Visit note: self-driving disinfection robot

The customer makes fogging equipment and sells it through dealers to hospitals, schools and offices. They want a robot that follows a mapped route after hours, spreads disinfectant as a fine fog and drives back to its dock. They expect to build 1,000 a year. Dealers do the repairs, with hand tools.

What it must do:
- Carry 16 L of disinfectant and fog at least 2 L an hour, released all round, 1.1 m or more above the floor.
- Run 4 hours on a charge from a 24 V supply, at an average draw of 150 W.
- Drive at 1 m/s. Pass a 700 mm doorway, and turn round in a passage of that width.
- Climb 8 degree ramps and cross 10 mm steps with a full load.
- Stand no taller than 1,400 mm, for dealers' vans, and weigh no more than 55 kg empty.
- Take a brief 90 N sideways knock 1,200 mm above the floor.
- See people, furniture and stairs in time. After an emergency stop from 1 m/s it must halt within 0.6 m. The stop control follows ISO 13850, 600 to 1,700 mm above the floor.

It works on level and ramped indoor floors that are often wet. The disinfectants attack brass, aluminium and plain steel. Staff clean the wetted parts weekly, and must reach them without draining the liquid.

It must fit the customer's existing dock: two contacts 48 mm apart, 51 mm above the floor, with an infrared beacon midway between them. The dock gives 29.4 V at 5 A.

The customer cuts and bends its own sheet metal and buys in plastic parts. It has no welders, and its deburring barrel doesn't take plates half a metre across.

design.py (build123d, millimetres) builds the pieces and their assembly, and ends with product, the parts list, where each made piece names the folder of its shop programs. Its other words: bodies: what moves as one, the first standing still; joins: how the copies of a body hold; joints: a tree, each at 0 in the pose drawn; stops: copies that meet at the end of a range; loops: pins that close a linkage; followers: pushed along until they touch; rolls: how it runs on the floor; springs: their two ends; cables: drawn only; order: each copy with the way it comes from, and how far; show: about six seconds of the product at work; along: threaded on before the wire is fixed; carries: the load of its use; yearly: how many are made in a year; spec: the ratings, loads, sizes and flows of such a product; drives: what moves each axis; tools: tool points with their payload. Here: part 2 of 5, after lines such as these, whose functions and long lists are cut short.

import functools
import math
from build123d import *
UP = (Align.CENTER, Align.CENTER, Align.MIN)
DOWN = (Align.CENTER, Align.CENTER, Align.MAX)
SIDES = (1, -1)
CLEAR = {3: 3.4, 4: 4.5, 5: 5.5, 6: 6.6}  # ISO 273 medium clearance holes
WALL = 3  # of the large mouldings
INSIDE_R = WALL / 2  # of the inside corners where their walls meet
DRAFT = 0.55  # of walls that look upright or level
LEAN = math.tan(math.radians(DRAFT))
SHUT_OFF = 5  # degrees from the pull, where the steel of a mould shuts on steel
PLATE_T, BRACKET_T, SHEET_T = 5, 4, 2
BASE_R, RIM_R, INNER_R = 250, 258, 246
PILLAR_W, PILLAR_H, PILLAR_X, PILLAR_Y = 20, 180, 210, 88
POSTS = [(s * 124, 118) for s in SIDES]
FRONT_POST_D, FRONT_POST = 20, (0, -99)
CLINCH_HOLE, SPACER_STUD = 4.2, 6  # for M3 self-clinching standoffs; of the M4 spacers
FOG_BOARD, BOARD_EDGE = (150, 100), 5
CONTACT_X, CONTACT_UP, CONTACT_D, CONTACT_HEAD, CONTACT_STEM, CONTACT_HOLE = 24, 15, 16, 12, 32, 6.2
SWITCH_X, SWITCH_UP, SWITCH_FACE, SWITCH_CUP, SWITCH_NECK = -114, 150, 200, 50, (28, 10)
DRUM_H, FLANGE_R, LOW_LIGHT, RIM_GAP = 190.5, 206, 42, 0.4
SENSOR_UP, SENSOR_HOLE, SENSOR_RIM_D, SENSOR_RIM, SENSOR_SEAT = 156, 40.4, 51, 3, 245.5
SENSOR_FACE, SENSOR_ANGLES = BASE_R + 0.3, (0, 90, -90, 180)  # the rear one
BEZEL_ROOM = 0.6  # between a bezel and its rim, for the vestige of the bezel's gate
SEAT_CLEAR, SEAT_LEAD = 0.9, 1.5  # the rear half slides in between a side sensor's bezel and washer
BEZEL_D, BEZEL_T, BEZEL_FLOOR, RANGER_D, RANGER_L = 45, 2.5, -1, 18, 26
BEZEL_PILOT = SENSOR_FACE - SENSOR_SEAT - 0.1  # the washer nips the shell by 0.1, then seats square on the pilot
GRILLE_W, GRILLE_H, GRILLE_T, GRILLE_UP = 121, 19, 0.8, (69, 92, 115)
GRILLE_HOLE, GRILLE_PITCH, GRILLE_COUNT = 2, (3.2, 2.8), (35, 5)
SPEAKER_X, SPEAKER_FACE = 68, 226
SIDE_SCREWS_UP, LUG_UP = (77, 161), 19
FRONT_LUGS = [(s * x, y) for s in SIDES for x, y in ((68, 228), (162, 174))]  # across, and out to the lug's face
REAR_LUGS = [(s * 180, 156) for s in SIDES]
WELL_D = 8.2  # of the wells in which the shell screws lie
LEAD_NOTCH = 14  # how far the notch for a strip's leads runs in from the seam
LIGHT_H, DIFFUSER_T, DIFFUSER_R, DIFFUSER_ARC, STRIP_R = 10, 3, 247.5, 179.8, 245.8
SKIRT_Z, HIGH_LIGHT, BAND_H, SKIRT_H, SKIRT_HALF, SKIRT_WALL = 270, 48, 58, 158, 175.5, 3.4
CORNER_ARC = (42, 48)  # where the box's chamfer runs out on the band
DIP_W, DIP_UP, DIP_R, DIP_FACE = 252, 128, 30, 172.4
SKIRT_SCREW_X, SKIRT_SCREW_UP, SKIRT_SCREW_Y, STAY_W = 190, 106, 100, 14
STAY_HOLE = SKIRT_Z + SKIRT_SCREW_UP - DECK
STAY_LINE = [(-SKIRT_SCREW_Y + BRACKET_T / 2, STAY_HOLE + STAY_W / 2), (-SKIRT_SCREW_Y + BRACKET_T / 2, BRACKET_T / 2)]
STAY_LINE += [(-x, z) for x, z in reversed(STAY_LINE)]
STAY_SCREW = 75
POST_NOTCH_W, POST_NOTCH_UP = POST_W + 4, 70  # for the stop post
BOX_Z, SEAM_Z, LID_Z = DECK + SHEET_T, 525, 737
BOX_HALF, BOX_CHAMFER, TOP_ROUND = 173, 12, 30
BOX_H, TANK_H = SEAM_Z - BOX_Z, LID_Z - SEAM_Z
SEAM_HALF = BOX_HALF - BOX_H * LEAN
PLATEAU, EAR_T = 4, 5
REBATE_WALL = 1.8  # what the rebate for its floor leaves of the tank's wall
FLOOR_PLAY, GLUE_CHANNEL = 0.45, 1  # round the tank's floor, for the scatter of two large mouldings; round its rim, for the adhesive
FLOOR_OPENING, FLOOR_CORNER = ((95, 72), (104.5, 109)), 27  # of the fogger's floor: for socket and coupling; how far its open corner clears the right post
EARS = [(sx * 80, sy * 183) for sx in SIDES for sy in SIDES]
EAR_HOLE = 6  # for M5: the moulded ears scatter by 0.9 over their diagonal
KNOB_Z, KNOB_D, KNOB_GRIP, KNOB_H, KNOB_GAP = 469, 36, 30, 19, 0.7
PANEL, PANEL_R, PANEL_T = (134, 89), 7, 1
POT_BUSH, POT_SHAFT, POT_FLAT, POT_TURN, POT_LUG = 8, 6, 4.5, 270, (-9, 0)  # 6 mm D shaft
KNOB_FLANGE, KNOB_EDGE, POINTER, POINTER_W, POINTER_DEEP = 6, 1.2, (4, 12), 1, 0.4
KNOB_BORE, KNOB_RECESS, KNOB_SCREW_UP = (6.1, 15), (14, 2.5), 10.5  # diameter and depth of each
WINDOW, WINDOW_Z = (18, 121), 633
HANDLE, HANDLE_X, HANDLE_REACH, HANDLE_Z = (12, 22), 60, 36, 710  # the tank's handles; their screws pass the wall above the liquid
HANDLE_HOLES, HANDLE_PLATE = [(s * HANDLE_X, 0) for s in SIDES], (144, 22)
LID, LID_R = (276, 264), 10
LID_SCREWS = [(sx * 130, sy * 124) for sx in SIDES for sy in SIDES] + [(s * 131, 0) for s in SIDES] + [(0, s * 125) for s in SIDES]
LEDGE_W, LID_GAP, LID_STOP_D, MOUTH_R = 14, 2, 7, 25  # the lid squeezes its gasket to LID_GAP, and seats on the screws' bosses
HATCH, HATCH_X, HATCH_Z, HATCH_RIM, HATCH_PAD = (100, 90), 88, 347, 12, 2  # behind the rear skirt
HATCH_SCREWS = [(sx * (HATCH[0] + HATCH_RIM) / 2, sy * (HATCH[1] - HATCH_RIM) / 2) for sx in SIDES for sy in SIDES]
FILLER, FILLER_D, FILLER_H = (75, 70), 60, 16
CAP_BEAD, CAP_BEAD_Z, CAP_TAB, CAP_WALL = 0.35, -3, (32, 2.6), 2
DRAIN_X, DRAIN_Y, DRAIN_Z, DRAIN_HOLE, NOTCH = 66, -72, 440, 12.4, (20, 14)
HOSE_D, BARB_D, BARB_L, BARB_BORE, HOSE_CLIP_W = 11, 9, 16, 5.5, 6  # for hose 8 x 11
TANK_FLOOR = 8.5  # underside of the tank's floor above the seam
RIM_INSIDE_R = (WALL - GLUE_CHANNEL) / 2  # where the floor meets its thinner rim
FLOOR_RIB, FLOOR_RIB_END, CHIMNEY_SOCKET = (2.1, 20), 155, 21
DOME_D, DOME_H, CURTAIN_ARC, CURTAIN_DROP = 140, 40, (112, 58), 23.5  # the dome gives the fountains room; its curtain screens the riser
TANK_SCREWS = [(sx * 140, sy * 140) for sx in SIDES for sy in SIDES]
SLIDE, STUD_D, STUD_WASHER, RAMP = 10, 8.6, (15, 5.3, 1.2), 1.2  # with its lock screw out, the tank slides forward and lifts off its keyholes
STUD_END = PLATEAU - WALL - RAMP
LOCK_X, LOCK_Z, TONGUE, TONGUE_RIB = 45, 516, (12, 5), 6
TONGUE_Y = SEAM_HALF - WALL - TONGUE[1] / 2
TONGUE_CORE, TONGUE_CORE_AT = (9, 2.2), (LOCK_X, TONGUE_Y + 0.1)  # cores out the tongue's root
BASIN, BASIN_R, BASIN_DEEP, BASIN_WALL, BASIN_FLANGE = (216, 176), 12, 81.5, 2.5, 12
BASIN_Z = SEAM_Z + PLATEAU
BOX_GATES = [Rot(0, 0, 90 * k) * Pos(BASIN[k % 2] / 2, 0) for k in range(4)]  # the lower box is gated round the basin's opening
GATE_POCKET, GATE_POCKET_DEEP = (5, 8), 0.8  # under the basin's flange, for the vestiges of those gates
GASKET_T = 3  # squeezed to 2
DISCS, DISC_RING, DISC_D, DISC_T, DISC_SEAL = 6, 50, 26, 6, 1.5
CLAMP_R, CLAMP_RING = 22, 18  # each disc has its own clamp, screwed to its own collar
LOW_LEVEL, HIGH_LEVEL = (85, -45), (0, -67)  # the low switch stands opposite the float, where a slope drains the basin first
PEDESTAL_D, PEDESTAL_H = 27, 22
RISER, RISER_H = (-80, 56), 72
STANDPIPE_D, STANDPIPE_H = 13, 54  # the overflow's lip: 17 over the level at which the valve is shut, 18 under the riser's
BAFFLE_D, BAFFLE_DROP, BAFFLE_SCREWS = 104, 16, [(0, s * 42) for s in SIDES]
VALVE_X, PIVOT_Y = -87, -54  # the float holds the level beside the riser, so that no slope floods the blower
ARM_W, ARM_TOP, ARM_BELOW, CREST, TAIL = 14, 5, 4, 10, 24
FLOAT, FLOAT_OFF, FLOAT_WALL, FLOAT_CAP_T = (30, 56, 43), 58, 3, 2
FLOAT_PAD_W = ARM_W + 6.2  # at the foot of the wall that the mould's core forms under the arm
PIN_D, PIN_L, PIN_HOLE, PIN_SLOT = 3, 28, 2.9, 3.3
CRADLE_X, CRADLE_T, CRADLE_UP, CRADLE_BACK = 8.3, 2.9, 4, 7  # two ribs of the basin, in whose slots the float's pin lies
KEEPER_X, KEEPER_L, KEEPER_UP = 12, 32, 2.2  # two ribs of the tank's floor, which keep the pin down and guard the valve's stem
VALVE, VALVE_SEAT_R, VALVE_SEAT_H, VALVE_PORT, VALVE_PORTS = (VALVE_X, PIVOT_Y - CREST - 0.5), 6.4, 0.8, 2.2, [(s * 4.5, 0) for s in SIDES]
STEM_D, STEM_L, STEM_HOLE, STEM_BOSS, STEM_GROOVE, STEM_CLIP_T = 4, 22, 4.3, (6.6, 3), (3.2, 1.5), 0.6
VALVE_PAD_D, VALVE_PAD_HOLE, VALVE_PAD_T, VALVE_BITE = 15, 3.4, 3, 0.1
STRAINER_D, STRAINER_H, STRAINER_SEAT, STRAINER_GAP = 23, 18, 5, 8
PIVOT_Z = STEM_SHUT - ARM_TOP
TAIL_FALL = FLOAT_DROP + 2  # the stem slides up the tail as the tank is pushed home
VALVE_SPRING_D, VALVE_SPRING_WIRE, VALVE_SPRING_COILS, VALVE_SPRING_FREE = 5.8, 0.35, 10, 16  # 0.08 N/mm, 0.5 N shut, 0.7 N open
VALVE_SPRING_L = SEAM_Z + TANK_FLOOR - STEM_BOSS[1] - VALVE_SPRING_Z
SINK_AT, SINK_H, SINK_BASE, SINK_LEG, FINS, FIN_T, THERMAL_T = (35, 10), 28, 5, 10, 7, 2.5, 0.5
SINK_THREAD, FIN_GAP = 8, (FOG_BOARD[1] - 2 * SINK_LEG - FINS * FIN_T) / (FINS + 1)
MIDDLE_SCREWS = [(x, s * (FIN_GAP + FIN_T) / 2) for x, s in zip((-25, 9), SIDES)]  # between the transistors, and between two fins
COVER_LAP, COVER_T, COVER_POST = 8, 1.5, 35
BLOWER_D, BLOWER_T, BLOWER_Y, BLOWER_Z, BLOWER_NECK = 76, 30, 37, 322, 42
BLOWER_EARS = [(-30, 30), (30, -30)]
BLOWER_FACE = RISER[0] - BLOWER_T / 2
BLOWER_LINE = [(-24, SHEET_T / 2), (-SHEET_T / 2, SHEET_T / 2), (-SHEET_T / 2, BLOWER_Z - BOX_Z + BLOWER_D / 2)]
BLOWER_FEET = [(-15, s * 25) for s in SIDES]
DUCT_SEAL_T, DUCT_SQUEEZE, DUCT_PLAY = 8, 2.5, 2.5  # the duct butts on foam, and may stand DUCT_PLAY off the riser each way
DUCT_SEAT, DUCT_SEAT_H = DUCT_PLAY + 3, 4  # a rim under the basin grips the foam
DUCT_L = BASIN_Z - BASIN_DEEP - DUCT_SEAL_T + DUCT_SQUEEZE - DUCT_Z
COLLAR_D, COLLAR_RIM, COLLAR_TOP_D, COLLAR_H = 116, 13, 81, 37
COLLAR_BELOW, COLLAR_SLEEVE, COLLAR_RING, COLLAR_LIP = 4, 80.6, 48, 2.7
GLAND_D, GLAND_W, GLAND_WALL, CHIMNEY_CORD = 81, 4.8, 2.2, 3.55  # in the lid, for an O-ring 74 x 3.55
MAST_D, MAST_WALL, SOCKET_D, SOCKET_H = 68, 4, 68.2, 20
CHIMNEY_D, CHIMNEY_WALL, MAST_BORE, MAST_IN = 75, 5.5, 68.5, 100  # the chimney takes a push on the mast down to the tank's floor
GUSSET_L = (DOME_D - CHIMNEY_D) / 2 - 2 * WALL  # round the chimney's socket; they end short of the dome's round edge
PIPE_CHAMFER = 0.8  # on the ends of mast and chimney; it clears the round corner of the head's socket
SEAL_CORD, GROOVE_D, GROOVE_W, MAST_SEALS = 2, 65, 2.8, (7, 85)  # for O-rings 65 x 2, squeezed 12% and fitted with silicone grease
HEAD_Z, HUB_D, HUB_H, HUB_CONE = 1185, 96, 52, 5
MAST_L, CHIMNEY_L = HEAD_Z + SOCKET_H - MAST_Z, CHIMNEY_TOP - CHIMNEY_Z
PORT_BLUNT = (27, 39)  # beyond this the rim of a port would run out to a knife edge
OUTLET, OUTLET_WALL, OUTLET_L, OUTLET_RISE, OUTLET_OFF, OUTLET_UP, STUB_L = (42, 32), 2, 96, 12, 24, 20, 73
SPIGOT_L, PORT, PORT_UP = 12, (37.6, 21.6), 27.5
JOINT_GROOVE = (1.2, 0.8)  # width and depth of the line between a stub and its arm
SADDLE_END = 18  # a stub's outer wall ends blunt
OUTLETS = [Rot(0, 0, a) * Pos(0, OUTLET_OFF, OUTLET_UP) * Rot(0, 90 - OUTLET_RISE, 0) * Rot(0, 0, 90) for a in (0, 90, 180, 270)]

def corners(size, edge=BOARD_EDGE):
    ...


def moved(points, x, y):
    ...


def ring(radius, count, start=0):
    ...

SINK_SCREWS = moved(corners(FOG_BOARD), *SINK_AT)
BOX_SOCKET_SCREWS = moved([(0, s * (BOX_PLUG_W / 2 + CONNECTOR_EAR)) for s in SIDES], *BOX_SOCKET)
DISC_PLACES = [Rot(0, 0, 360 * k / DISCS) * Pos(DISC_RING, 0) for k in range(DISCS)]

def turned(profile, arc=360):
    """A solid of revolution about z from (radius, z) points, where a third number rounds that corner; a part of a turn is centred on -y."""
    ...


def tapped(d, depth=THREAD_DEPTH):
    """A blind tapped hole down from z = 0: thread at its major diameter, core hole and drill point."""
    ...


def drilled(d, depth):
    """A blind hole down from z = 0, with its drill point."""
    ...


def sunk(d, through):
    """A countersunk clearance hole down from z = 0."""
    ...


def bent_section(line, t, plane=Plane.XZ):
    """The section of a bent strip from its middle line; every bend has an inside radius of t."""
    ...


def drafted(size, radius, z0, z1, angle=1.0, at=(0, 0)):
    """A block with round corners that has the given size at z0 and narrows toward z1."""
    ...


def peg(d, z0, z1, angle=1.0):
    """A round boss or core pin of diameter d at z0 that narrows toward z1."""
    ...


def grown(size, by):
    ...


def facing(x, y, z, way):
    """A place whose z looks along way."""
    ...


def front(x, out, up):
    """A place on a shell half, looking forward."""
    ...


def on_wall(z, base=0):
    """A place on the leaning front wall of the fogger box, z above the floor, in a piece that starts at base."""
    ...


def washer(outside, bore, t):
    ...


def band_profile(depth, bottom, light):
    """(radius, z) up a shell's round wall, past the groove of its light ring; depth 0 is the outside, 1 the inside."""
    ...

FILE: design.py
@functools.cache
def drum_body(depth, bottom):
    """All of the drum that lies within a surface of its wall; inner bodies run on past the seam and the lower edge."""
    wall = band_profile(depth, bottom - 40 * bool(depth), LOW_LIGHT)
    with BuildPart() as body:
        add(turned([(0, wall[0][1]), *wall, (BASE_R - depth * WALL, LOW_LIGHT + 11), (BASE_R - depth * WALL, DRUM_H + 5), (0, DRUM_H + 5)], 200 if depth else 180))
        split(bisect_by=Plane((0, 0, DRUM_H - depth * WALL), z_dir=(0, -LEAN, 1)), keep=Keep.BOTTOM)  # the flange falls by its draft
        if depth == 1:  # under the flange
            fillet(body.faces().sort_by(Axis.Z)[-1].edges().filter_by(GeomType.LINE, reverse=True), INSIDE_R)
    return body.part


def screw_boss(length):
    """The tube round a screw's well, from the face that bears on the frame."""
    return peg(WELL_D + 4.4, 0, length, -DRAFT)


def screw_well(length):
    return turned([(0, -1), (CLEAR[4] / 2, -1), (CLEAR[4] / 2, WALL), (WELL_D / 2, WALL), (WELL_D / 2 + length * LEAN, length), (0, length)])


def drum_screws(lugs):
    sides = [front(s * PILLAR_X, PILLAR_Y + PILLAR_W / 2, up) for s in SIDES for up in SIDE_SCREWS_UP]
    return sides + [front(x, out, LUG_UP) for x, out in lugs]


def lead_notches(light):
    """Where the leads of the LED strips pass the wall, at the seam."""
    with BuildPart() as notches:
        with Locations(*[front(s * STRIP_R, -1, light) for s in SIDES]):
            add(drafted((12, 5.4), 1, 0, LEAD_NOTCH + 1, 3))
    return notches.part


def drum_half(bottom, lugs, seat, lead):
    """seat and lead: how far out the flats behind the side sensors lie at the seam, and how they lean."""
    with BuildPart() as bosses:
        with Locations(*drum_screws(lugs)):
            add(screw_boss(60))
        with Locations(*[Rot(0, 0, s * (90 - lead)) * front(0, seat, SENSOR_UP) for s in SIDES]):
            Box(60, 52, 10, align=UP)  # flat seats for the side sensors' washers
        add(drum_body(0.5, bottom), mode=Mode.INTERSECT)
    with BuildPart() as half:
        add(drum_body(0, bottom))
        add(drum_body(1, bottom), mode=Mode.SUBTRACT)
        with Locations((0, 0, DRUM_H)):
            Cylinder(FLANGE_R, 40, mode=Mode.SUBTRACT)
        add(bosses.part)
        if not lead:  # the half that carries the side sensors has flat pads under their bezels
            with Locations(*[Rot(0, 0, s * 90) * front(0, SENSOR_FACE, SENSOR_UP) for s in SIDES]):
                Cylinder(BEZEL_D / 2, WALL, align=DOWN)
        split(bisect_by=Plane.XZ)
        with Locations(front(0, SENSOR_SEAT, SENSOR_UP)):
            add(peg(SENSOR_RIM_D + 0.5, 0, BASE_R - SENSOR_SEAT + SENSOR_RIM, 1))
        with Locations(front(0, SENSOR_FACE, SENSOR_UP)):
            add(peg(BEZEL_D + 2 * BEZEL_ROOM, 0, 10, -1), mode=Mode.SUBTRACT)
        with Locations(*drum_screws(lugs)):
            add(screw_well(60), mode=Mode.SUBTRACT)
        with Locations(*[Rot(0, 0, a) * front(0, BASE_R, SENSOR_UP) for a in SENSOR_ANGLES[:3]]):
            Cylinder(SENSOR_HOLE / 2, 20, mode=Mode.SUBTRACT)
        add(lead_notches(LOW_LIGHT), mode=Mode.SUBTRACT)
    return half.part


def grille_field(r0, r1):
    with BuildPart() as field:
        add(washer(2 * r1, 2 * r0, DRUM_H))
        with Locations(front(0, 200, GRILLE_UP[1])):
            Box(GRILLE_W + 0.6, GRILLE_UP[2] - GRILLE_UP[0], 60, align=UP, mode=Mode.INTERSECT)
    return field.part


def make_front_drum():
    with BuildPart() as seats:
        with Locations(*[front(0, 200, up) for up in GRILLE_UP]):
            Box(GRILLE_W + 0.6, GRILLE_H + 0.3, 60, align=UP)
        Cylinder(BASE_R - GRILLE_T, DRUM_H, align=UP, mode=Mode.SUBTRACT)
    with BuildPart() as drum:
        add(drum_half(RIM_GAP, FRONT_LUGS, SENSOR_SEAT, 0))
        add(seats.part, mode=Mode.SUBTRACT)
        add(grille_field(BASE_R - 0.1, BASE_R + 1), mode=Mode.SUBTRACT)  # the bars between the bands lie just under the skin
        add(grille_field(BASE_R - WALL - 0.4, BASE_R - WALL / 2))  # and are thickened behind
        with Locations(*[front(0, 230, up) for up in GRILLE_UP]):
            Box(GRILLE_W - 4, GRILLE_H - 3.6, 30, align=UP, mode=Mode.SUBTRACT)
        with Locations(*[front(s * SPEAKER_X, SPEAKER_FACE, GRILLE_UP[1]) for s in SIDES]):  # speaker bosses
            add(peg(7, 0, 13, -1))
            Cylinder(2.8 / 2, 11, align=UP, mode=Mode.SUBTRACT)
    return drum.part


def switch_cup(depth):
    """Keeps the main switch's handle within the drum's round."""
    with BuildPart() as cup:
        add(peg(SWITCH_CUP + 2 * depth * WALL, 0, 40, -1))
        fillet(cup.edges().sort_by(Axis.Z)[0], INSIDE_R + depth * WALL)
    return front(-SWITCH_X, SWITCH_FACE - depth * WALL, SWITCH_UP) * cup.part


def make_rear_drum():
    with BuildPart() as cup:
        add(switch_cup(1))
        add(drum_body(0.5, -PLATE_T), mode=Mode.INTERSECT)
    with BuildPart() as drum:
        add(drum_half(-PLATE_T, REAR_LUGS, SENSOR_SEAT + SEAT_CLEAR, SEAT_LEAD))
        add(cup.part)
        fillet(drum.edges(Select.NEW), INSIDE_R)  # round the cup's root, inside
        add(switch_cup(0), mode=Mode.SUBTRACT)
        with Locations(front(-SWITCH_X, SWITCH_FACE, SWITCH_UP)):  # passes over the switch's handle and neck
            Cylinder(SWITCH_NECK[0] / 2 + 1.5, 10, mode=Mode.SUBTRACT)
        with Locations(*[front(s * CONTACT_X, BASE_R, CONTACT_UP) for s in (*SIDES, 0)]):  # for the contacts and the dock receiver
            Cylinder(CONTACT_D / 2 + 1, 20, mode=Mode.SUBTRACT)
    return drum.part


@functools.cache
def skirt_body(depth):
    """All of the skirt that lies within a surface of its wall: the round band, and the blend from it to the box."""
    wall = band_profile(depth, -40 * bool(depth), HIGH_LIGHT)
    r, half = BASE_R - depth * SKIRT_WALL, SKIRT_HALF - depth * SKIRT_WALL
    flat, past = half - BOX_CHAMFER - 0.6 * (4 - depth * SKIRT_WALL), 5 + 3 * depth
    angles = [past, *(-a for a in CORNER_ARC), *(a - 180 for a in reversed(CORNER_ARC)), -180 - past]
    rim = lambda a: (r * math.cos(math.radians(a)), r * math.sin(math.radians(a)))
    side = [(half + (flat + rim(past)[1]) * 1.6 * LEAN, rim(past)[1]), (half, -flat), (flat, -half)]  # the sides close in by their draft
    with BuildPart() as body:
        with BuildSketch(Plane.XY.offset(BAND_H)):
            with BuildLine():
                for a, b in zip(angles, angles[1:]):
                    ThreePointArc(rim(a), rim((a + b) / 2), rim(b))
                Line(rim(angles[-1]), rim(angles[0]))
            make_face()
        with BuildSketch(Plane.XY.offset(SKIRT_H)):
            with BuildLine():
                Polyline(*side, *[(-x, y) for x, y in reversed(side)], close=True)
            make_face()
        loft(ruled=True)
        add(turned([(0, wall[0][1]), *wall, *([] if depth else [(r, BAND_H)]), (0, BAND_H)], 180 + 2 * past))
    return body.part


SKIRT_TOP = Plane((0, 0, SKIRT_H - 0.1), z_dir=(0, -LEAN, 1))  # the top edge falls by its draft
SKIRT_SCREWS = [front(s * SKIRT_SCREW_X, SKIRT_SCREW_Y, SKIRT_SCREW_UP) for s in SIDES]


def skirt_half(hollow=None):
    """hollow is sunk into the outside: it gives that body for a depth in the wall."""
    bodies = []
    for depth in (0, 0.5, 1):
        with BuildPart() as body:
            add(skirt_body(depth))
            creases = [e for e in body.edges().filter_by(GeomType.LINE, reverse=True) if all(abs(v.Z - BAND_H) < 0.01 for v in e.vertices())]
            if hollow:
                add(hollow(depth), mode=Mode.SUBTRACT)
                creases += [e for e in body.edges(Select.NEW) if e.center().Z < SKIRT_H - 0.1]
            if depth == 1:  # inside, where the blend meets the band and the hollow
                fillet(creases, INSIDE_R)
        bodies.append(body.part)
    with BuildPart() as bosses:
        with Locations(*SKIRT_SCREWS):
            add(screw_boss(66))
        add(bodies[1], mode=Mode.INTERSECT)
    with BuildPart() as half:
        add(bodies[0])
        add(bodies[2], mode=Mode.SUBTRACT)
        add(bosses.part)
        split(bisect_by=Plane.XZ)
        split(bisect_by=SKIRT_TOP, keep=Keep.BOTTOM)
        with Locations(*SKIRT_SCREWS):
            add(screw_well(66), mode=Mode.SUBTRACT)
        add(lead_notches(HIGH_LIGHT), mode=Mode.SUBTRACT)
    return half.part


def dip(depth):
    """The scoop in front of the control panel."""
    return front(0, DIP_FACE - 12, DIP_UP + 50) * drafted(grown((DIP_W, 100), depth * WALL), DIP_R + depth * WALL, 0, 60, -1)


def post_notch():
    return front(0, BOX_HALF - 10, POST_NOTCH_UP + 50) * drafted((POST_NOTCH_W, 100), 2, 0, 100, DRAFT)


def make_front_skirt():
    with BuildPart() as skirt:
        add(skirt_half(hollow=dip))
        with Locations(front(0, DIP_FACE, SKIRT_H)):
            Box(DIP_W + 20, 100, 30, align=DOWN, mode=Mode.SUBTRACT)
    return skirt.part


def make_rear_skirt():
    with BuildPart() as skirt:
        add(skirt_half())
        add(post_notch(), mode=Mode.SUBTRACT)
    return skirt.part


def make_skirt_stay():
    """Stands on the deck; both skirt halves are screwed to it."""
    with BuildPart() as stay:
        extrude(bent_section(STAY_LINE, BRACKET_T), amount=STAY_W / 2, both=True)
        fillet(stay.edges().filter_by(Axis.X).group_by(Axis.Z)[-1], 6)
        with Locations(*[(s * STAY_SCREW, 0) for s in SIDES]):
            Hole(CLEAR[5] / 2)
        with Locations(facing(0, 0, STAY_HOLE, (1, 0, 0))):
            Hole(4 / 2)
    return stay.part


def make_diffuser():
    """Half of a light ring."""
    return turned([(DIFFUSER_R, -LIGHT_H / 2), (DIFFUSER_R + DIFFUSER_T, -LIGHT_H / 2), (DIFFUSER_R + DIFFUSER_T, LIGHT_H / 2), (DIFFUSER_R, LIGHT_H / 2)], DIFFUSER_ARC)


GRILLE_ARC = 2 * math.degrees(math.asin(GRILLE_W / 2 / BASE_R))
GRILLE_HOLES = [((i - (GRILLE_COUNT[0] - 1) / 2 + (j % 2) / 2 - 0.25) * GRILLE_PITCH[0], (j - (GRILLE_COUNT[1] - 1) / 2) * GRILLE_PITCH[1])
                for j in range(GRILLE_COUNT[1]) for i in range(GRILLE_COUNT[0])]


def make_grille_band():
    middle = BASE_R - GRILLE_T / 2
    with BuildPart() as band:
        add(turned([(BASE_R - GRILLE_T, -GRILLE_H / 2), (BASE_R, -GRILLE_H / 2), (BASE_R, GRILLE_H / 2), (BASE_R - GRILLE_T, GRILLE_H / 2)], GRILLE_ARC))
        with Locations(*[Rot(0, 0, math.degrees(along / middle)) * front(0, middle, up) for along, up in GRILLE_HOLES]):
            Cylinder(GRILLE_HOLE / 2, 3, mode=Mode.SUBTRACT)
    return band.part


def make_sensor_bezel():
    """A dish round the ranger's face, with a pilot that centres it in the shell."""
    bore, pilot = RANGER_D / 2 + 0.15, SENSOR_HOLE / 2 - 0.2
    return turned([(bore, BEZEL_FLOOR), (11.5, BEZEL_FLOOR), (pilot - 0.5, BEZEL_T), (BEZEL_D / 2 - 0.6, BEZEL_T), (BEZEL_D / 2, BEZEL_T - 0.6), (BEZEL_D / 2, 0),
                   (pilot, 0), (pilot - 0.1, 0.4 - BEZEL_PILOT), (pilot - 0.4, -BEZEL_PILOT), (pilot - 1.5, -BEZEL_PILOT), (pilot - 1.7, -0.3), (12, BEZEL_FLOOR - 2), (bore, BEZEL_FLOOR - 2)])


def make_sensor_washer():
    return washer(48, RANGER_D + 0.4, SHEET_T)


# ---------------------------------------------------------------- fogger

def chamfer_at(inset):
    """The chamfer of a box outline that lies inset inside the skin."""
    return BOX_CHAMFER - inset * (2 - math.sqrt(2))


def box_body(half, inset, z0, z1):
    """The fogger's leaning eight-sided body; half is the skin's half width at z = 0."""
    side = 2 * (half - inset - z0 * LEAN)
    with BuildPart() as body:
        with BuildSketch(Plane.XY.offset(z0)):
            Rectangle(side, side)
        extrude(amount=z1 - z0, taper=DRAFT)
        chamfer(body.edges().group_by(Axis.Z)[1], chamfer_at(inset))
    return body.part


def make_fogger_floor():
    with BuildPart() as floor:
        with BuildSketch():
            Rectangle(2 * BOX_HALF, 2 * BOX_HALF)
            chamfer(vertices(), BOX_CHAMFER)
            with Locations(*EARS):
                RectangleRounded(30, 22, 5)
                Circle(CLEAR[5] / 2, mode=Mode.SUBTRACT)
            with Locations(SINK_AT), GridLocations(12, 0, 9, 1):  # air comes in under the heat sink
                SlotOverall(72, 6, rotation=90, mode=Mode.SUBTRACT)
            with Locations(FLOOR_OPENING[1]):  # the fogger lifts off over its socket and the overflow's coupling
                RectangleRounded(*FLOOR_OPENING[0], 6, mode=Mode.SUBTRACT)
            with Locations((POSTS[1][0] + FLOOR_CORNER, POSTS[1][1] - FLOOR_CORNER)):  # and past the leads that come up the right post
                RectangleRounded(BOX_HALF, BOX_HALF, 10, align=(Align.MAX, Align.MIN), mode=Mode.SUBTRACT)
            for d, places in ((14, [FRONT_POST]), (CLEAR[3], SINK_SCREWS), (CLINCH_HOLE, BOX_SOCKET_SCREWS), (CLEAR[4], moved(BLOWER_FEET, BLOWER_FACE, BLOWER_Y))):
                with Locations(*places):
                    Circle(d / 2, mode=Mode.SUBTRACT)
        extrude(amount=SHEET_T)
    return floor.part


def lower_box_body(inset):
    """The lower box within a surface of its wall; the plateau on top guides the tank, and is short at the rear by the tank's slide."""
    with BuildPart() as plateau:
        outline = box_body(BOX_HALF, REBATE_WALL + WALL + 0.6 + inset, BOX_H - 5, BOX_H + PLATEAU - inset)
        add(outline)
        with Locations((0, -SLIDE)):
            add(outline, mode=Mode.INTERSECT)
        if inset == WALL:
            fillet(plateau.edges().group_by(Axis.Z)[-1], INSIDE_R)
    with BuildPart() as body:
        add(box_body(BOX_HALF, inset, -bool(inset), BOX_H - inset))
        if inset == WALL:
            fillet(body.edges().filter_by(lambda e: e.center().Z > 0), INSIDE_R)
        add(plateau.part)
    return body.part


def on_rear(x, z, base=0):
    """A place on the leaning rear wall of the fogger box."""
    return Pos(x, 0) * Rot(0, 0, 180) * on_wall(z, base)


def on_sides(z, base=0):
    """The places on the leaning left and right walls of the fogger."""
    return [Rot(0, 0, s * 90) * on_wall(z, base) for s in SIDES]


def keyhole():
    """For a stud of the tank; z = 0 is the face on which its washer bears, and a cone ramps down to it."""
    r = STUD_WASHER[0] / 2 + 0.5
    with BuildPart() as hole:
        with BuildSketch(Plane.XY.offset(-1)):
            with Locations((0, -SLIDE / 2)):
                SlotCenterToCenter(SLIDE, STUD_D + 0.6, rotation=90)
        extrude(amount=RAMP + WALL + 2, taper=DRAFT)
        with Locations((0, -SLIDE)):
            add(turned([(0, 0), (r + 4, 0), (r, RAMP), (r - 0.05, RAMP + WALL + 1), (0, RAMP + WALL + 1)]))
    return hole.part


def tongue_slot():
    reach = TONGUE[1] + TONGUE_RIB + SLIDE + 1
    return drafted((TONGUE[0] + 2, reach), 1, BOX_H - WALL - INSIDE_R, BOX_H + PLATEAU + 1, DRAFT, at=(LOCK_X, SEAM_HALF - WALL - reach / 2))


def cable_notches():  # from the right post to the skirt
    with BuildPart() as notches:
        for place in ((POSTS[1][0], BOX_HALF), (-BOX_HALF, POSTS[1][1])):
            add(drafted((NOTCH[0], NOTCH[0]), 1, -1, NOTCH[1], 3, at=place))
    return notches.part

def make_lower_box():
    with BuildPart() as ribs:  # under the top
        for s in SIDES:
            add(drafted((2 * BOX_HALF, 2.2), 0.5, BOX_H + PLATEAU, BOX_H - 12, at=(0, s * (BASIN[1] / 2 + 22))))
        add(lower_box_body(WALL / 2), mode=Mode.INTERSECT)
    with BuildPart() as box:
        add(lower_box_body(0))
        for x, y in EARS:
            add(drafted((30, 26), 5, 0, EAR_T, at=(x, y - math.copysign(2, y))))
        add(drafted((HATCH[0] + 2 * HATCH_RIM, 10), 1, 0, HATCH_Z - BOX_Z + HATCH[1] / 2 + HATCH_RIM, DRAFT, at=(HATCH_X, BOX_HALF + HATCH_PAD - 5)))  # the hatch's seat
        add(lower_box_body(WALL), mode=Mode.SUBTRACT)
        with Locations(on_rear(HATCH_X, HATCH_Z, BOX_Z)):
            add(drafted(HATCH, 6, -WALL - 1, 5, -2), mode=Mode.SUBTRACT)
            with Locations(*HATCH_SCREWS):  # for heat-set inserts
                Cylinder(4 / 2, 10, mode=Mode.SUBTRACT)
        add(ribs.part)
        add(drafted(grown(BASIN, 0.3), BASIN_R, BOX_H + PLATEAU + 1, BOX_H - 1, 0), mode=Mode.SUBTRACT)  # the basin hangs here
        with Locations(*[(x, y, BOX_H + STUD_END) for x, y in TANK_SCREWS]):
            add(peg(STUD_WASHER[0] + 3, RAMP, 0))
            add(keyhole(), mode=Mode.SUBTRACT)
        add(tongue_slot(), mode=Mode.SUBTRACT)
        with Locations(on_rear(LOCK_X, LOCK_Z, BOX_Z)):  # for the tank's lock screw
            Cylinder(CLEAR[3] / 2, 10, mode=Mode.SUBTRACT)
        with Locations(*EARS):
            Cylinder(EAR_HOLE / 2, 20, mode=Mode.SUBTRACT)
        with Locations(on_wall(KNOB_Z, BOX_Z)):
            add(drafted(grown(PANEL, 0.35), PANEL_R, -PANEL_T, 5, -2), mode=Mode.SUBTRACT)
            Cylinder(POT_BUSH / 2 + 0.15, 20, mode=Mode.SUBTRACT)
            with Locations(POT_LUG):  # keeps the potentiometer from turning
                Cylinder(3 / 2, 20, mode=Mode.SUBTRACT)
        with Locations(facing(DRAIN_X, BOX_HALF, DRAIN_Z - BOX_Z, (0, 1, 0))):  # drain
            Cylinder(DRAIN_HOLE / 2, 20, mode=Mode.SUBTRACT)
        add(cable_notches(), mode=Mode.SUBTRACT)
    return box.part


def make_hatch():
    """Through it a hand reaches the fogger's two plugs and the overflow's coupling."""
    with BuildPart() as hatch:
        with BuildSketch():
            RectangleRounded(*grown(HATCH, HATCH_RIM - 1.5), 5)
            with Locations(*HATCH_SCREWS):
                Circle(CLEAR[3] / 2, mode=Mode.SUBTRACT)
        extrude(amount=SHEET_T)
    return hatch.part


def make_control_panel():
    with BuildPart() as panel:
        with BuildSketch():
            RectangleRounded(*PANEL, PANEL_R)
            Circle(POT_BUSH / 2 + 0.25, mode=Mode.SUBTRACT)
        extrude(amount=PANEL_T)
    return panel.part


def make_knob():
    r, grip = KNOB_D / 2, KNOB_GRIP / 2
    with BuildPart() as knob:
        add(turned([(0, 0), (r - 0.5, 0), (r, 0.5), (r, KNOB_FLANGE - KNOB_EDGE), (r - KNOB_EDGE, KNOB_FLANGE), (grip, KNOB_FLANGE), (grip, KNOB_H - KNOB_EDGE), (grip - KNOB_EDGE, KNOB_H), (0, KNOB_H)]))
        with Locations(Rot(180, 0, 0)):
            add([drilled(*KNOB_BORE), drilled(*KNOB_RECESS)], mode=Mode.SUBTRACT)
        with Locations(facing(-grip, 0, KNOB_SCREW_UP, (-1, 0, 0))):  # a set screw bears on the shaft's flat
            Hole(4 / 2, grip)
        with BuildSketch(Plane.XY.offset(KNOB_H)):  # the pointer
            with Locations((sum(POINTER) / 2, 0)):
                SlotCenterToCenter(POINTER[1] - POINTER[0], POINTER_W)
        extrude(amount=-POINTER_DEEP, mode=Mode.SUBTRACT)
    return knob.part


def hose_barb():
    """A spigot that hangs from z = 0, with a bead behind its nose."""
    r = BARB_D / 2
    return turned([(0, 0), (r, 0), (r - 0.12, 5.5 - BARB_L), (r + 0.1, 4.5 - BARB_L), (r + 0.1, 3.5 - BARB_L), (r - 0.7, -BARB_L), (0, -BARB_L)])


def pin_slot():
    """For the float's pin, whose axis is x; it opens upward, with a lead-in."""
    r = PIN_SLOT / 2
    with BuildPart() as slot:
        with BuildSketch(Plane.YZ.offset(-PIN_L / 2)):
            with BuildLine():
                side = [(r, r - PIN_D / 2), (r + 0.05, CRADLE_UP - 1), (r + 1.05, CRADLE_UP + 1)]
                Polyline(*side, *[(-u, v) for u, v in reversed(side)])
                ThreePointArc((-r, side[0][1]), (0, -PIN_D / 2), side[0])
            make_face()
        extrude(amount=PIN_L)
    return slot.part


def gate_pocket(more=0):
    return drafted(grown(GATE_POCKET, more), 1.5, 0, GATE_POCKET_DEEP + more, 3, at=(GATE_POCKET[0] / 2, 0))


def make_basin():
    """Hangs by its flange in the lower box. The discs are clamped under its floor; the blower's air comes up the riser; the standpipe takes what a leaking valve lets in."""
    floor, wet, inside = -BASIN_DEEP, BASIN_WALL - BASIN_DEEP, grown(BASIN, -BASIN_WALL)
    duct, clamp = OUTLET[::-1], floor - DISC_SEAL - DISC_T
    with BuildPart() as basin:
        add(drafted(grown(BASIN, BASIN_FLANGE), BASIN_R + BASIN_FLANGE, 0, BASIN_WALL))
        with Locations(*BOX_GATES):
            add(gate_pocket(), mode=Mode.SUBTRACT)
        add(drafted(BASIN, BASIN_R, 0, floor))
        add(drafted(inside, BASIN_R - BASIN_WALL, BASIN_WALL, wet), mode=Mode.SUBTRACT)
        add(drafted(grown(duct, 0.3), 4, floor + 1, wet + RISER_H, at=RISER))
        add(drafted(grown(duct, DUCT_SEAT + 1.5), 6.5, floor, floor - DUCT_SEAT_H, at=RISER))
        add(drafted(grown(duct, DUCT_SEAT - 0.3), 5, floor, floor - DUCT_SEAT_H - 1, -1, at=RISER), mode=Mode.SUBTRACT)
        add(drafted(grown(duct, -OUTLET_WALL), 2, floor - 1, 0, at=RISER), mode=Mode.SUBTRACT)
        with Locations(*DISC_PLACES):
            add(peg(DISC_D + 5, floor, clamp))
            with PolarLocations(CLAMP_RING, 3):
                add(peg(7.5, floor, clamp))
                add(peg(2.8, clamp, floor + 0.7, 0), mode=Mode.SUBTRACT)
            add(peg(DISC_D + 0.3, floor, clamp - 1, -1), mode=Mode.SUBTRACT)
            add(peg(18, floor - 1, floor + 5, -1), mode=Mode.SUBTRACT)
        with Locations(HIGH_LEVEL):
            add(peg(PEDESTAL_D, wet, wet + PEDESTAL_H))
            add(peg(PEDESTAL_D - 2 * BASIN_WALL, floor, floor + PEDESTAL_H), mode=Mode.SUBTRACT)
        with Locations((*LOW_LEVEL, floor), (*HIGH_LEVEL, floor + PEDESTAL_H)):
            Cylinder(8.3 / 2, 10, mode=Mode.SUBTRACT)
        reach = inside[1] / 2 + 0.5 + PIVOT_Y + CRADLE_BACK
        for s in SIDES:  # the float's cradle, tied to the front wall
            add(drafted((CRADLE_T, reach), 0.9, wet, PIVOT_Z - BASIN_Z + CRADLE_UP, DRAFT, at=(VALVE_X + s * CRADLE_X, PIVOT_Y + CRADLE_BACK - reach / 2)))
        with Locations((VALVE_X, PIVOT_Y, PIVOT_Z - BASIN_Z)):
            add(pin_slot(), mode=Mode.SUBTRACT)
        add(peg(STANDPIPE_D, wet, wet + STANDPIPE_H, DRAFT))
        add(peg(STANDPIPE_D - 2 * BASIN_WALL, wet, wet + STANDPIPE_H, -DRAFT), mode=Mode.SUBTRACT)
        with Locations((DRAIN_X, DRAIN_Y, floor), (0, 0, floor)):
            add(hose_barb())
            add(peg(BARB_BORE, BASIN_WALL, -BARB_L, DRAFT), mode=Mode.SUBTRACT)
    return basin.part


def foam_frame(outside, inside, radii, t, holes=()):
    with BuildPart() as frame:
        with BuildSketch():
            RectangleRounded(*outside, radii[0])
            RectangleRounded(*inside, radii[1], mode=Mode.SUBTRACT)
            for d, places in holes:
                with Locations(*places):
                    Circle(d / 2, mode=Mode.SUBTRACT)
        extrude(amount=t)
    return frame.part


BASIN_GASKET = (grown(BASIN, BASIN_FLANGE - 1), BASIN, (BASIN_R + BASIN_FLANGE - 1, BASIN_R), GASKET_T)
LID_GASKET = (grown(LID, -0.5), grown(LID, 0.5 - LEDGE_W), (LID_R, MOUTH_R), GASKET_T, [(LID_STOP_D + 0.4, LID_SCREWS)])
DUCT_SEAL = (grown(OUTLET[::-1], DUCT_SEAT), grown(OUTLET[::-1], -OUTLET_WALL - DUCT_PLAY), (5, 2), DUCT_SEAL_T)


def make_basin_gasket():
    return foam_frame(*BASIN_GASKET)


def make_lid_gasket():
    return foam_frame(*LID_GASKET)


def make_duct_seal():
    return foam_frame(*DUCT_SEAL)


def make_disc_clamp():
    with BuildPart() as clamp:
        with BuildSketch():
            Circle(CLAMP_R)
            Circle(18 / 2, mode=Mode.SUBTRACT)
            with PolarLocations(CLAMP_RING, 3):
                Circle(4 / 2, mode=Mode.SUBTRACT)
        extrude(amount=SHEET_T)
    return clamp.part


def sink_section():
    """Across y and z: the fins hang down between two legs."""
    with BuildSketch() as section:
        Rectangle(FOG_BOARD[1], SINK_H, align=UP[1:])
        with GridLocations(FIN_GAP + FIN_T, 0, FINS + 1, 1):
            RectangleRounded(FIN_GAP, 2 * (SINK_H - SINK_BASE), 2, mode=Mode.SUBTRACT)
    return section.sketch


def make_heat_sink():
    with BuildPart() as sink:
        extrude(Plane.YZ * sink_section(), amount=FOG_BOARD[0] / 2, both=True)
        with Locations(*corners(FOG_BOARD)), Locations((0, 0, SINK_H), Rot(180, 0, 0)):
            add(tapped(3, SINK_THREAD), mode=Mode.SUBTRACT)
        with Locations(*[(x, y, SINK_H) for x, y in MIDDLE_SCREWS]):
            Hole(3 / 2, SINK_BASE + 1)
    return sink.part


def board_sheet(lap, t, holes):
    with BuildPart() as sheet:
        with BuildSketch():
            RectangleRounded(*grown(FOG_BOARD, lap), 3 + lap)
            with Locations(*holes):
                Circle(CLEAR[3] / 2, mode=Mode.SUBTRACT)
        extrude(amount=t)
    return sheet.part


def make_thermal_pad():
    return board_sheet(0, THERMAL_T, corners(FOG_BOARD) + MIDDLE_SCREWS)


def make_drip_cover():
    """A roof over the fog board."""
    return board_sheet(COVER_LAP, COVER_T, corners(FOG_BOARD))


def make_blower_bracket():
    with BuildPart() as bracket:
        extrude(bent_section(BLOWER_LINE, SHEET_T), amount=BLOWER_D / 2, both=True)
        fillet(bracket.edges().filter_by(Axis.X).group_by(Axis.Z)[-1] + bracket.edges().filter_by(Axis.Z).group_by(Axis.X)[0], 4)
        with Locations(*[Pos(x, y, SHEET_T) for x, y in BLOWER_FEET], *[facing(0, y, BLOWER_Z - BOX_Z + z, (1, 0, 0)) for y, z in BLOWER_EARS]):
            Hole(CLEAR[4] / 2, 2 * SHEET_T)
    return bracket.part


def outlet_tube(length):
    with BuildPart() as tube:
        with BuildSketch():
            RectangleRounded(*OUTLET, 1)
            Rectangle(*grown(OUTLET, -OUTLET_WALL), mode=Mode.SUBTRACT)
        extrude(amount=length)
    return tube.part


def make_air_duct():
    return outlet_tube(DUCT_L)


def make_outlet_arm():
    return outlet_tube(OUTLET_L)


def tank_body(inset):
    """The tank within a surface of its wall: rounded over front and rear, chamfered round both sides."""
    with BuildPart() as body:
        with BuildSketch(Plane.XY.offset(-bool(inset))):
            Rectangle(2 * (SEAM_HALF - inset), 2 * (SEAM_HALF - inset))
        extrude(amount=TANK_H - inset + bool(inset), taper=DRAFT)
        fillet(body.edges().group_by(Axis.Z)[-1].filter_by(Axis.X), TOP_ROUND - inset)
        flanks = body.faces().sort_by(Axis.X)
        chamfer([e for f in (flanks[0], flanks[-1]) for e in f.edges() if e.center().Z > 1], chamfer_at(inset))
        if inset == WALL:  # inside, along both edges of each chamfer
            fillet([e for e in body.edges() if e.center().Z > 1 and abs(e.center().X) > SEAM_HALF / 2 and abs((e % 0.5).X) < 0.1], INSIDE_R)
    return body.part


def window_slot(more, z0, z1):
    with BuildPart() as slot:
        with BuildSketch(Plane.XY.offset(z0)):
            SlotOverall(WINDOW[1] + 2 * more, WINDOW[0] + 2 * more, rotation=90)
        extrude(amount=z1 - z0)
    return slot.part


def tank_moulding():
    """Open below, where its floor goes in up to a shoulder; the lid lies flush, on a gasket."""
    seat, ledge = TANK_H - WALL, TANK_H - WALL - LID_GAP
    with BuildPart() as tank:
        add(tank_body(0))
        add(tank_body(WALL), mode=Mode.SUBTRACT)
        add(box_body(SEAM_HALF, REBATE_WALL, -1, TANK_FLOOR + WALL), mode=Mode.SUBTRACT)  # rebate
        add(drafted(grown(LID, 3), LID_R + 3, seat + 1, ledge - WALL))  # ledge
        add(drafted(grown(LID, 0.3), LID_R, ledge, TANK_H + 1, -1), mode=Mode.SUBTRACT)
        add(drafted(grown(LID, -LEDGE_W), MOUTH_R, TANK_H, ledge - 5, 0), mode=Mode.SUBTRACT)
        with Locations(*LID_SCREWS):  # bosses for heat-set inserts
            add(peg(LID_STOP_D, ledge, seat))
            add(peg(8.5, ledge - 1, ledge - 7))
            add(peg(4, seat, seat - 7, 0), mode=Mode.SUBTRACT)
        with Locations(on_wall(WINDOW_Z, SEAM_Z)):
            add(window_slot(0.25, -5, 5), mode=Mode.SUBTRACT)
    return tank.part


def make_tank():
    """The moulding, drilled for its two handles."""
    with BuildPart() as tank:
        add(tank_moulding())
        with Locations(*on_sides(HANDLE_Z, SEAM_Z)), Locations(*HANDLE_HOLES):
            Cylinder(CLEAR[5] / 2, 10, mode=Mode.SUBTRACT)
    return tank.part


def make_handle_plate():
    """Bedded in sealant inside the tank's wall, it spreads the pull of a handle."""
    with BuildPart() as plate:
        with BuildSketch():
            RectangleRounded(*HANDLE_PLATE, 4)
            with Locations(*HANDLE_HOLES):
                Circle(CLEAR[5] / 2, mode=Mode.SUBTRACT)
        extrude(amount=SHEET_T)
    return plate.part


def make_level_window():
    with BuildPart() as window:
        add(window_slot(0, -WALL, 0))
        add(window_slot(4, -WALL - 1.5, -WALL))  # welding flange
        add(window_slot(-2, -WALL - 1.5, -2), mode=Mode.SUBTRACT)
    return window.part


def dome(inset):
    """The dome within a surface of its wall; the outside has a fillet at its foot."""
    r, foot = DOME_D / 2 - inset, TANK_FLOOR + WALL - inset
    flare = [] if inset else [(r + WALL, foot - 1), (r + WALL, foot), (r, foot, INSIDE_R)]
    crown = (r - DOME_H * math.tan(math.radians(1)), foot + DOME_H, INSIDE_R + WALL - inset)
    return turned([(0, foot - bool(flare)), *(flare or [(r, foot)]), crown, (0, foot + DOME_H)])


def floor_rim():
    return box_body(SEAM_HALF, REBATE_WALL + GLUE_CHANNEL, TANK_FLOOR, 0)


def make_tank_adhesive():
    """The bead between the tank's rebate and the rim of its floor, run in while the tank stands on its head."""
    with BuildPart() as bead:
        add(box_body(SEAM_HALF, REBATE_WALL, 0.5, TANK_FLOOR))
        add(floor_rim(), mode=Mode.SUBTRACT)
    return bead.part


def tank_floor_moulding():
    """It lies on the shoulder of the tank's rebate, and adhesive fills the channel round its rim. Its dome carries the chimney and the baffle; the valve and the studs hang below."""
    top, roof, rib = TANK_FLOOR + WALL, TANK_FLOOR + DOME_H, (BASIN[0], BASIN[1] + SLIDE)
    tongue_end = LOCK_Z - SEAM_Z - 6
    with BuildPart() as curtain:
        with BuildSketch(Plane.XY.offset(TANK_FLOOR)):
            with BuildLine(mode=Mode.PRIVATE) as line:
                CenterArc((0, 0), (DOME_D - WALL) / 2, *CURTAIN_ARC)
            SlotArc(line.edge(), FLOOR_RIB[0])
        extrude(amount=-CURTAIN_DROP, taper=DRAFT)
    with BuildPart() as claws:  # they grip the strainer; the liquid runs between them to the last
        add(peg(STRAINER_D + 4, top, top + STRAINER_SEAT))
        add(peg(STRAINER_D, top, top + STRAINER_SEAT, 0), mode=Mode.SUBTRACT)
        with PolarLocations(0, 2, 45, 180):
            add(drafted((2 * STRAINER_D, STRAINER_GAP), 1, top, top + STRAINER_SEAT, -1), mode=Mode.SUBTRACT)
    with BuildPart() as underside:
        add(box_body(SEAM_HALF, REBATE_WALL + WALL, -1, TANK_FLOOR))
        fillet(underside.edges().filter_by(lambda e: e.center().Z > 0), RIM_INSIDE_R)
    with BuildPart() as floor:
        add(box_body(SEAM_HALF, REBATE_WALL + FLOOR_PLAY, TANK_FLOOR, top))
        add(floor_rim())
        add(underside.part, mode=Mode.SUBTRACT)
        add(drafted(grown(rib, BASIN_FLANGE + 5), 30, TANK_FLOOR, PLATEAU, at=(0, SLIDE / 2)))  # a rib that stands on the lower box, and limits the gasket's squeeze
        add(drafted(grown(rib, BASIN_FLANGE + 3), 28, TANK_FLOOR, PLATEAU - 1, -1, at=(0, SLIDE / 2)), mode=Mode.SUBTRACT)
        for turn, reach in ((0, FLOOR_RIB_END), (45, math.hypot(*TANK_SCREWS[0]))):  # ribs against sag; the liquid runs round their ends
            with PolarLocations(0, 4, turn):
                add(drafted((reach - CHIMNEY_D / 2, FLOOR_RIB[0]), 0.6, top, top + FLOOR_RIB[1], DRAFT, at=((reach + CHIMNEY_D / 2) / 2, 0)))
        add(dome(0))
        add(dome(WALL), mode=Mode.SUBTRACT)
        add(curtain.part)
        with PolarLocations(0, 8):  # gussets of the chimney's socket
            add(drafted((GUSSET_L, FLOOR_RIB[0]), 0.6, roof + WALL, roof + CHIMNEY_SOCKET, DRAFT, at=((CHIMNEY_D + GUSSET_L) / 2, 0)))
        add(peg(CHIMNEY_D + 6, roof + WALL, roof + WALL + CHIMNEY_SOCKET))
        add(peg(CHIMNEY_D + 0.1, roof + WALL, roof + WALL + CHIMNEY_SOCKET + 1, -DRAFT), mode=Mode.SUBTRACT)
        Hole(CHIMNEY_D / 2 - CHIMNEY_WALL)
        with Locations(*TANK_SCREWS):
            add(peg(STUD_D, TANK_FLOOR, STUD_END, DRAFT))
            add(peg(STUD_D, top, top + 7))
            add(peg(3.5, STUD_END, top + 4.5, DRAFT), mode=Mode.SUBTRACT)
        add(drafted(TONGUE, 1, TANK_FLOOR, tongue_end, DRAFT, at=(LOCK_X, TONGUE_Y)))  # the lock screw draws it to the rear wall
        add(drafted(TONGUE_CORE, 0.5, top, 1, DRAFT, at=TONGUE_CORE_AT), mode=Mode.SUBTRACT)
        for s in SIDES:
            add(drafted((FLOOR_RIB[0], TONGUE_RIB + 2), 0.6, TANK_FLOOR, tongue_end, DRAFT, at=(LOCK_X + s * (TONGUE[0] / 2 - 1.5), TONGUE_Y - (TONGUE[1] + TONGUE_RIB) / 2 + 1)))
        with Locations(*BAFFLE_SCREWS):
            add(peg(7.5, roof, roof - BAFFLE_DROP))
            add(peg(2.9, roof - BAFFLE_DROP, roof, DRAFT), mode=Mode.SUBTRACT)
        with Locations(VALVE):
            add(claws.part)
            add(turned([(VALVE_SEAT_R - 0.6, top), (VALVE_SEAT_R + 0.8, top), (VALVE_SEAT_R + 0.2, top + VALVE_SEAT_H), (VALVE_SEAT_R - 0.2, top + VALVE_SEAT_H)]))
            add(peg(STEM_BOSS[0], TANK_FLOOR, TANK_FLOOR - STEM_BOSS[1]))
            add(peg(STEM_HOLE, TANK_FLOOR - STEM_BOSS[1], top, -DRAFT), mode=Mode.SUBTRACT)
            with Locations(*VALVE_PORTS):
                add(peg(VALVE_PORT, TANK_FLOOR, top, -DRAFT), mode=Mode.SUBTRACT)
        for s in SIDES:
            add(drafted((FLOOR_RIB[0], KEEPER_L), 0.6, TANK_FLOOR, PIVOT_Z - SEAM_Z + KEEPER_UP, DRAFT, at=(VALVE_X + s * KEEPER_X, PIVOT_Y)))
    return floor.part


def make_tank_floor():
    with BuildPart() as floor:
        add(tank_floor_moulding())
        with Locations(on_rear(LOCK_X, LOCK_Z, SEAM_Z)):  # for a heat-set insert
            Cylinder(4 / 2, 20, mode=Mode.SUBTRACT)
    return floor.part


def make_baffle():
    """Keeps the splashes of the discs out of the chimney."""
    r = BAFFLE_D / 2
    with BuildPart() as baffle:
        add(turned([(0, 0), (r - 4, 0), (r, -5), (r - 2.3, -5), (r - 4.8, -2), (0, -2)]))
        with Locations(*BAFFLE_SCREWS):
            Hole(3.8 / 2)
    return baffle.part


def tail_slope(depth=0):
    """The top of the float's tail, or a plane at a depth under it."""
    return Plane(Pos(0, -CREST, ARM_TOP) * Rot(TAIL_FALL, 0, 0) * Pos(0, 0, -depth))


def float_arm(inset, bottom):
    """All of the float's arm and tail that lies within a surface of their wall."""
    near = FLOAT_OFF - FLOAT[1] / 2
    with BuildPart() as arm:
        add(drafted(grown((ARM_W, near + TAIL + FLOAT_WALL - 0.5), -inset), 2.5 - inset, bottom, ARM_TOP - inset, at=(0, (near - TAIL + FLOAT_WALL - 0.5) / 2)))
        split(bisect_by=tail_slope(inset), keep=Keep.BOTTOM)
    return arm.part


def float_moulding():
    """A lever with its pivot at the origin: the sinking float lifts the stem of the tank's valve with the crest of its tail."""
    bottom, near = ARM_TOP - FLOAT[2], FLOAT_OFF - FLOAT[1] / 2
    with BuildPart() as pad:
        with BuildSketch(Plane.XZ):
            Trapezoid(FLOAT_PAD_W, FLOAT[2] - 1.1, 90 - SHUT_OFF, align=DOWN[1:])
        extrude(amount=1.2, both=True)
    with BuildPart() as lever:
        add(float_arm(0, -ARM_BELOW))
        add(float_arm(2, -ARM_BELOW - 1), mode=Mode.SUBTRACT)
        add(drafted(FLOAT[:2], 4, bottom, ARM_TOP, at=(0, FLOAT_OFF)))
        with Locations(Pos(0, near + 0.6, ARM_TOP - 1) * Rot(DRAFT, 0, 0)):  # under the arm the wall leans the other way
            add(pad.part)
        add(drafted(grown(FLOAT, -FLOAT_WALL), 2, bottom, ARM_TOP - FLOAT_WALL, at=(0, FLOAT_OFF)), mode=Mode.SUBTRACT)
    return lever.part


def make_float():
    with BuildPart() as lever:
        add(float_moulding())
        with Locations(facing(0, 0, 0, (1, 0, 0))):  # tight on its pin
            Cylinder(PIN_HOLE / 2, PIN_L, mode=Mode.SUBTRACT)
    return lever.part


def make_float_cap():
    with BuildPart() as cap:
        with BuildSketch():
            RectangleRounded(*FLOAT[:2], 4)
        extrude(amount=FLOAT_CAP_T)
    return cap.part


def make_valve_pad():
    """It is stretched on to the stem, under its head."""
    return washer(VALVE_PAD_D, VALVE_PAD_HOLE, VALVE_PAD_T)


def make_valve_spring():
    return washer(VALVE_SPRING_D, VALVE_SPRING_D - 2 * VALVE_SPRING_WIRE, VALVE_SPRING_L)


def make_lid():
    with BuildPart() as lid:
        add(drafted(LID, LID_R, 0, -WALL))
        add(drafted(grown(LID, -LEDGE_W - 0.3), MOUTH_R, -WALL, -WALL - 10))  # a rib that locates it in the tank's mouth
        add(drafted(grown(LID, -LEDGE_W - 2.2), MOUTH_R - 2, -WALL, -WALL - 11, -1), mode=Mode.SUBTRACT)
        with Locations(FILLER):  # filler neck
            add(peg(FILLER_D + 5, -WALL, -FILLER_H - 2.5))
            fillet(lid.edges(Select.LAST).filter_by(GeomType.CIRCLE).sort_by(Axis.Z)[-1], INSIDE_R)
            add(peg(FILLER_D, 0, -FILLER_H, DRAFT), mode=Mode.SUBTRACT)
            Hole(FILLER_D / 2 - 3)
        add(peg(GLAND_D + 2 * GLAND_WALL, -WALL, -COLLAR_BELOW - GLAND_W - GLAND_WALL))  # gland of the chimney's O-ring, which the collar's sleeve closes
        add(peg(GLAND_D, -COLLAR_BELOW - GLAND_W, 0, -DRAFT), mode=Mode.SUBTRACT)
        Hole(CHIMNEY_D / 2 + 0.3)
        with Locations(*ring(COLLAR_RING, 3, 90)):
            Hole(3.8 / 2)
        with Locations(*LID_SCREWS):
            add(sunk(3, WALL), mode=Mode.SUBTRACT)
    return lid.part


def make_filler_cap():
    """A soft plug, flush with the lid. It is loose in the neck but for one bead by its free rim; it has a beaded tab to pull it by, and a vent."""
    r, bead, floor = FILLER_D / 2 - 0.3, FILLER_D / 2 + CAP_BEAD, CAP_WALL - FILLER_H
    with BuildPart() as cap:
        add(turned([(r, 0), (r, CAP_BEAD_Z + 1), (bead, CAP_BEAD_Z + 0.3), (bead, CAP_BEAD_Z - 0.3), (r, CAP_BEAD_Z - 2), (r - 0.2, 1 - FILLER_H), (r - 1.2, -FILLER_H), (0, -FILLER_H),
                    (0, floor), (r - CAP_WALL - 0.3, floor), (r - CAP_WALL, 0)]))
        add(drafted(CAP_TAB, 1, floor, -2, DRAFT))
        with Locations(Pos(0, 0, -2) * Rot(0, 90, 0)):
            Cylinder(CAP_TAB[1] / 2 + 0.4, CAP_TAB[0] - 1)
        with Locations((0, 15)):
            Hole(2 / 2)
    return cap.part


# ---------------------------------------------------------------- mast and head

def collar_room():
    """All that lies under the middle of the collar's skin."""
    r, top = COLLAR_D / 2, COLLAR_H - COLLAR_LIP / 2
    return turned([(0, -0.25), (0, top), (COLLAR_TOP_D / 2 - 0.8, top), (r - 3, COLLAR_RIM + 0.4), (r - 1.4, COLLAR_RIM - 1), (r - 1.2, -0.25)])


def make_collar():
    """Steadies the top of the chimney in the lid; the mast passes through its lip."""
    r, lip, bore, sleeve, under = COLLAR_D / 2, MAST_BORE / 2 + 0.3, CHIMNEY_D / 2 + 0.2, COLLAR_SLEEVE / 2, COLLAR_H - COLLAR_LIP
    with BuildPart() as bosses:
        with Locations(*ring(COLLAR_RING, 3, 90)):
            add(peg(6.8, 0, COLLAR_H, -DRAFT))
        add(collar_room(), mode=Mode.INTERSECT)
    with BuildPart() as collar:
        add(turned([(r - 2.5, 0), (r, 0), (r - 0.2, COLLAR_RIM), (r - 2, COLLAR_RIM + 1), (COLLAR_TOP_D / 2, COLLAR_H), (lip + 0.6, COLLAR_H), (lip, COLLAR_H - 0.6), (lip, under),
                    (bore, under, COLLAR_LIP / 2), (bore + 0.4, 0.6 - COLLAR_BELOW), (bore + 0.9, -COLLAR_BELOW), (sleeve - 0.2, -COLLAR_BELOW), (sleeve + 0.2, under - 4, 0.65), (sleeve + 1.3, under - 4, 0.65),
                    (r - 4.2, COLLAR_RIM - 0.6), (r - 2.7, COLLAR_RIM - 1.6, INSIDE_R)]))
        add(bosses.part)
        with Locations(*ring(COLLAR_RING, 3, 90)):
            add(peg(2.9, 0, 18, DRAFT), mode=Mode.SUBTRACT)
    return collar.part


def fog_pipe(d, wall, length):
    with BuildPart() as pipe:
        Cylinder(d / 2, length, align=UP)
        chamfer(pipe.edges().filter_by(GeomType.CIRCLE), PIPE_CHAMFER)
        Hole(d / 2 - wall)
    return pipe.part


def make_mast():
    with BuildPart() as mast:
        add(fog_pipe(MAST_D, MAST_WALL, MAST_L))
        with Locations(*[(0, 0, z - GROOVE_W / 2) for z in MAST_SEALS]):  # O-ring grooves
            add(washer(MAST_D + 2, GROOVE_D, GROOVE_W), mode=Mode.SUBTRACT)
    return mast.part


def make_chimney():
    """Its top is bored for the mast, with a lead-in for the O-rings."""
    r = MAST_BORE / 2
    with BuildPart() as chimney:
        add(fog_pipe(CHIMNEY_D, CHIMNEY_WALL, CHIMNEY_L))
        with Locations((0, 0, CHIMNEY_L)):
            add(turned([(0, 0), (r + 1, 0), (r, -3), (r, -MAST_IN), (0, -MAST_IN)]), mode=Mode.SUBTRACT)
    return chimney.part


def make_head_socket():
    """Closes the hub from below, and is cemented on the mast."""
    r, bore, way = HUB_D / 2, SOCKET_D / 2, MAST_D / 2 - MAST_WALL
    spigot = r - WALL - 0.15
    return turned([(bore + 0.7, 0), (r - 5, 0), (r, HUB_CONE - 0.8), (r, HUB_CONE), (spigot, HUB_CONE), (spigot - 0.1, HUB_CONE + 5.5), (spigot - 0.5, HUB_CONE + 6),
                   (spigot - 1.8, HUB_CONE + 6), (spigot - 2, HUB_CONE - 1, INSIDE_R), (spigot - 3.3, WALL, INSIDE_R), (bore + 2.8, WALL, INSIDE_R), (bore + 2.4, SOCKET_H + 2.5),
                   (way, SOCKET_H + 2.5), (way, SOCKET_H), (bore - 0.05, SOCKET_H, PIPE_CHAMFER), (bore + 0.15, 0.6)])


def hub_port(inset, z0, z1):
    """A level prism through the hub's wall, that fits inside a rising stub."""
    return facing(0, OUTLET_OFF, PORT_UP, (1, 0, 0)) * drafted(grown(PORT, -inset), 1.5, z0, z1, DRAFT if z1 > z0 else 1)


def make_head_hub():
    """Four ports stand off it like a pinwheel; the rim of each locates a stub."""
    with BuildPart() as rims:
        with PolarLocations(0, len(OUTLETS)):
            add(hub_port(0, 10, HUB_D))
        add(peg(HUB_D + 5, 0, HUB_H, DRAFT), mode=Mode.INTERSECT)
        with PolarLocations(0, len(OUTLETS)), Locations(PORT_BLUNT):
            Box(20, 20, HUB_H, align=Align.MIN, mode=Mode.SUBTRACT)
    with BuildPart() as hub:
        add(peg(HUB_D, 0, HUB_H, DRAFT))
        fillet(hub.edges().sort_by(Axis.Z)[-1], 1)
        add(rims.part)
        add(peg(HUB_D - 2 * WALL, 0, HUB_H - WALL, DRAFT), mode=Mode.SUBTRACT)
        fillet(hub.edges().filter_by_position(Axis.Z, HUB_H - WALL - 0.1, HUB_H - WALL + 0.1), INSIDE_R)
        with PolarLocations(0, len(OUTLETS)):
            add(hub_port(2, HUB_D / 2 + 4, 12), mode=Mode.SUBTRACT)
    return hub.part


def hub_skin():
    """The hub's outside, as a stub sees it."""
    with BuildPart() as skin:
        add(peg(HUB_D + 100 * LEAN, -50, 150, DRAFT))
        Box(2 * SADDLE_END, 300, 300)
    return OUTLETS[0].inverse() * skin.part


def make_head_stub():
    """Its saddle is cemented on the hub; its spigot takes an outlet arm."""
    with BuildPart() as stub:
        add(drafted(OUTLET, 1, STUB_L - JOINT_GROOVE[0], 8, -DRAFT))
        add(drafted(grown(OUTLET, -JOINT_GROOVE[1]), 0.8, STUB_L - JOINT_GROOVE[0], STUB_L, DRAFT))
        add(drafted(grown(OUTLET, -OUTLET_WALL - 0.15), 0.8, STUB_L, STUB_L + SPIGOT_L, DRAFT))
        add(drafted(grown(OUTLET, -OUTLET_WALL - 0.4), 0.8, STUB_L - WALL, 0, -DRAFT), mode=Mode.SUBTRACT)
        add(drafted(grown(OUTLET, -OUTLET_WALL - 1.7), 0.8, STUB_L - WALL - 1, STUB_L + SPIGOT_L, DRAFT), mode=Mode.SUBTRACT)
        add(hub_skin(), mode=Mode.SUBTRACT)
    return stub.part
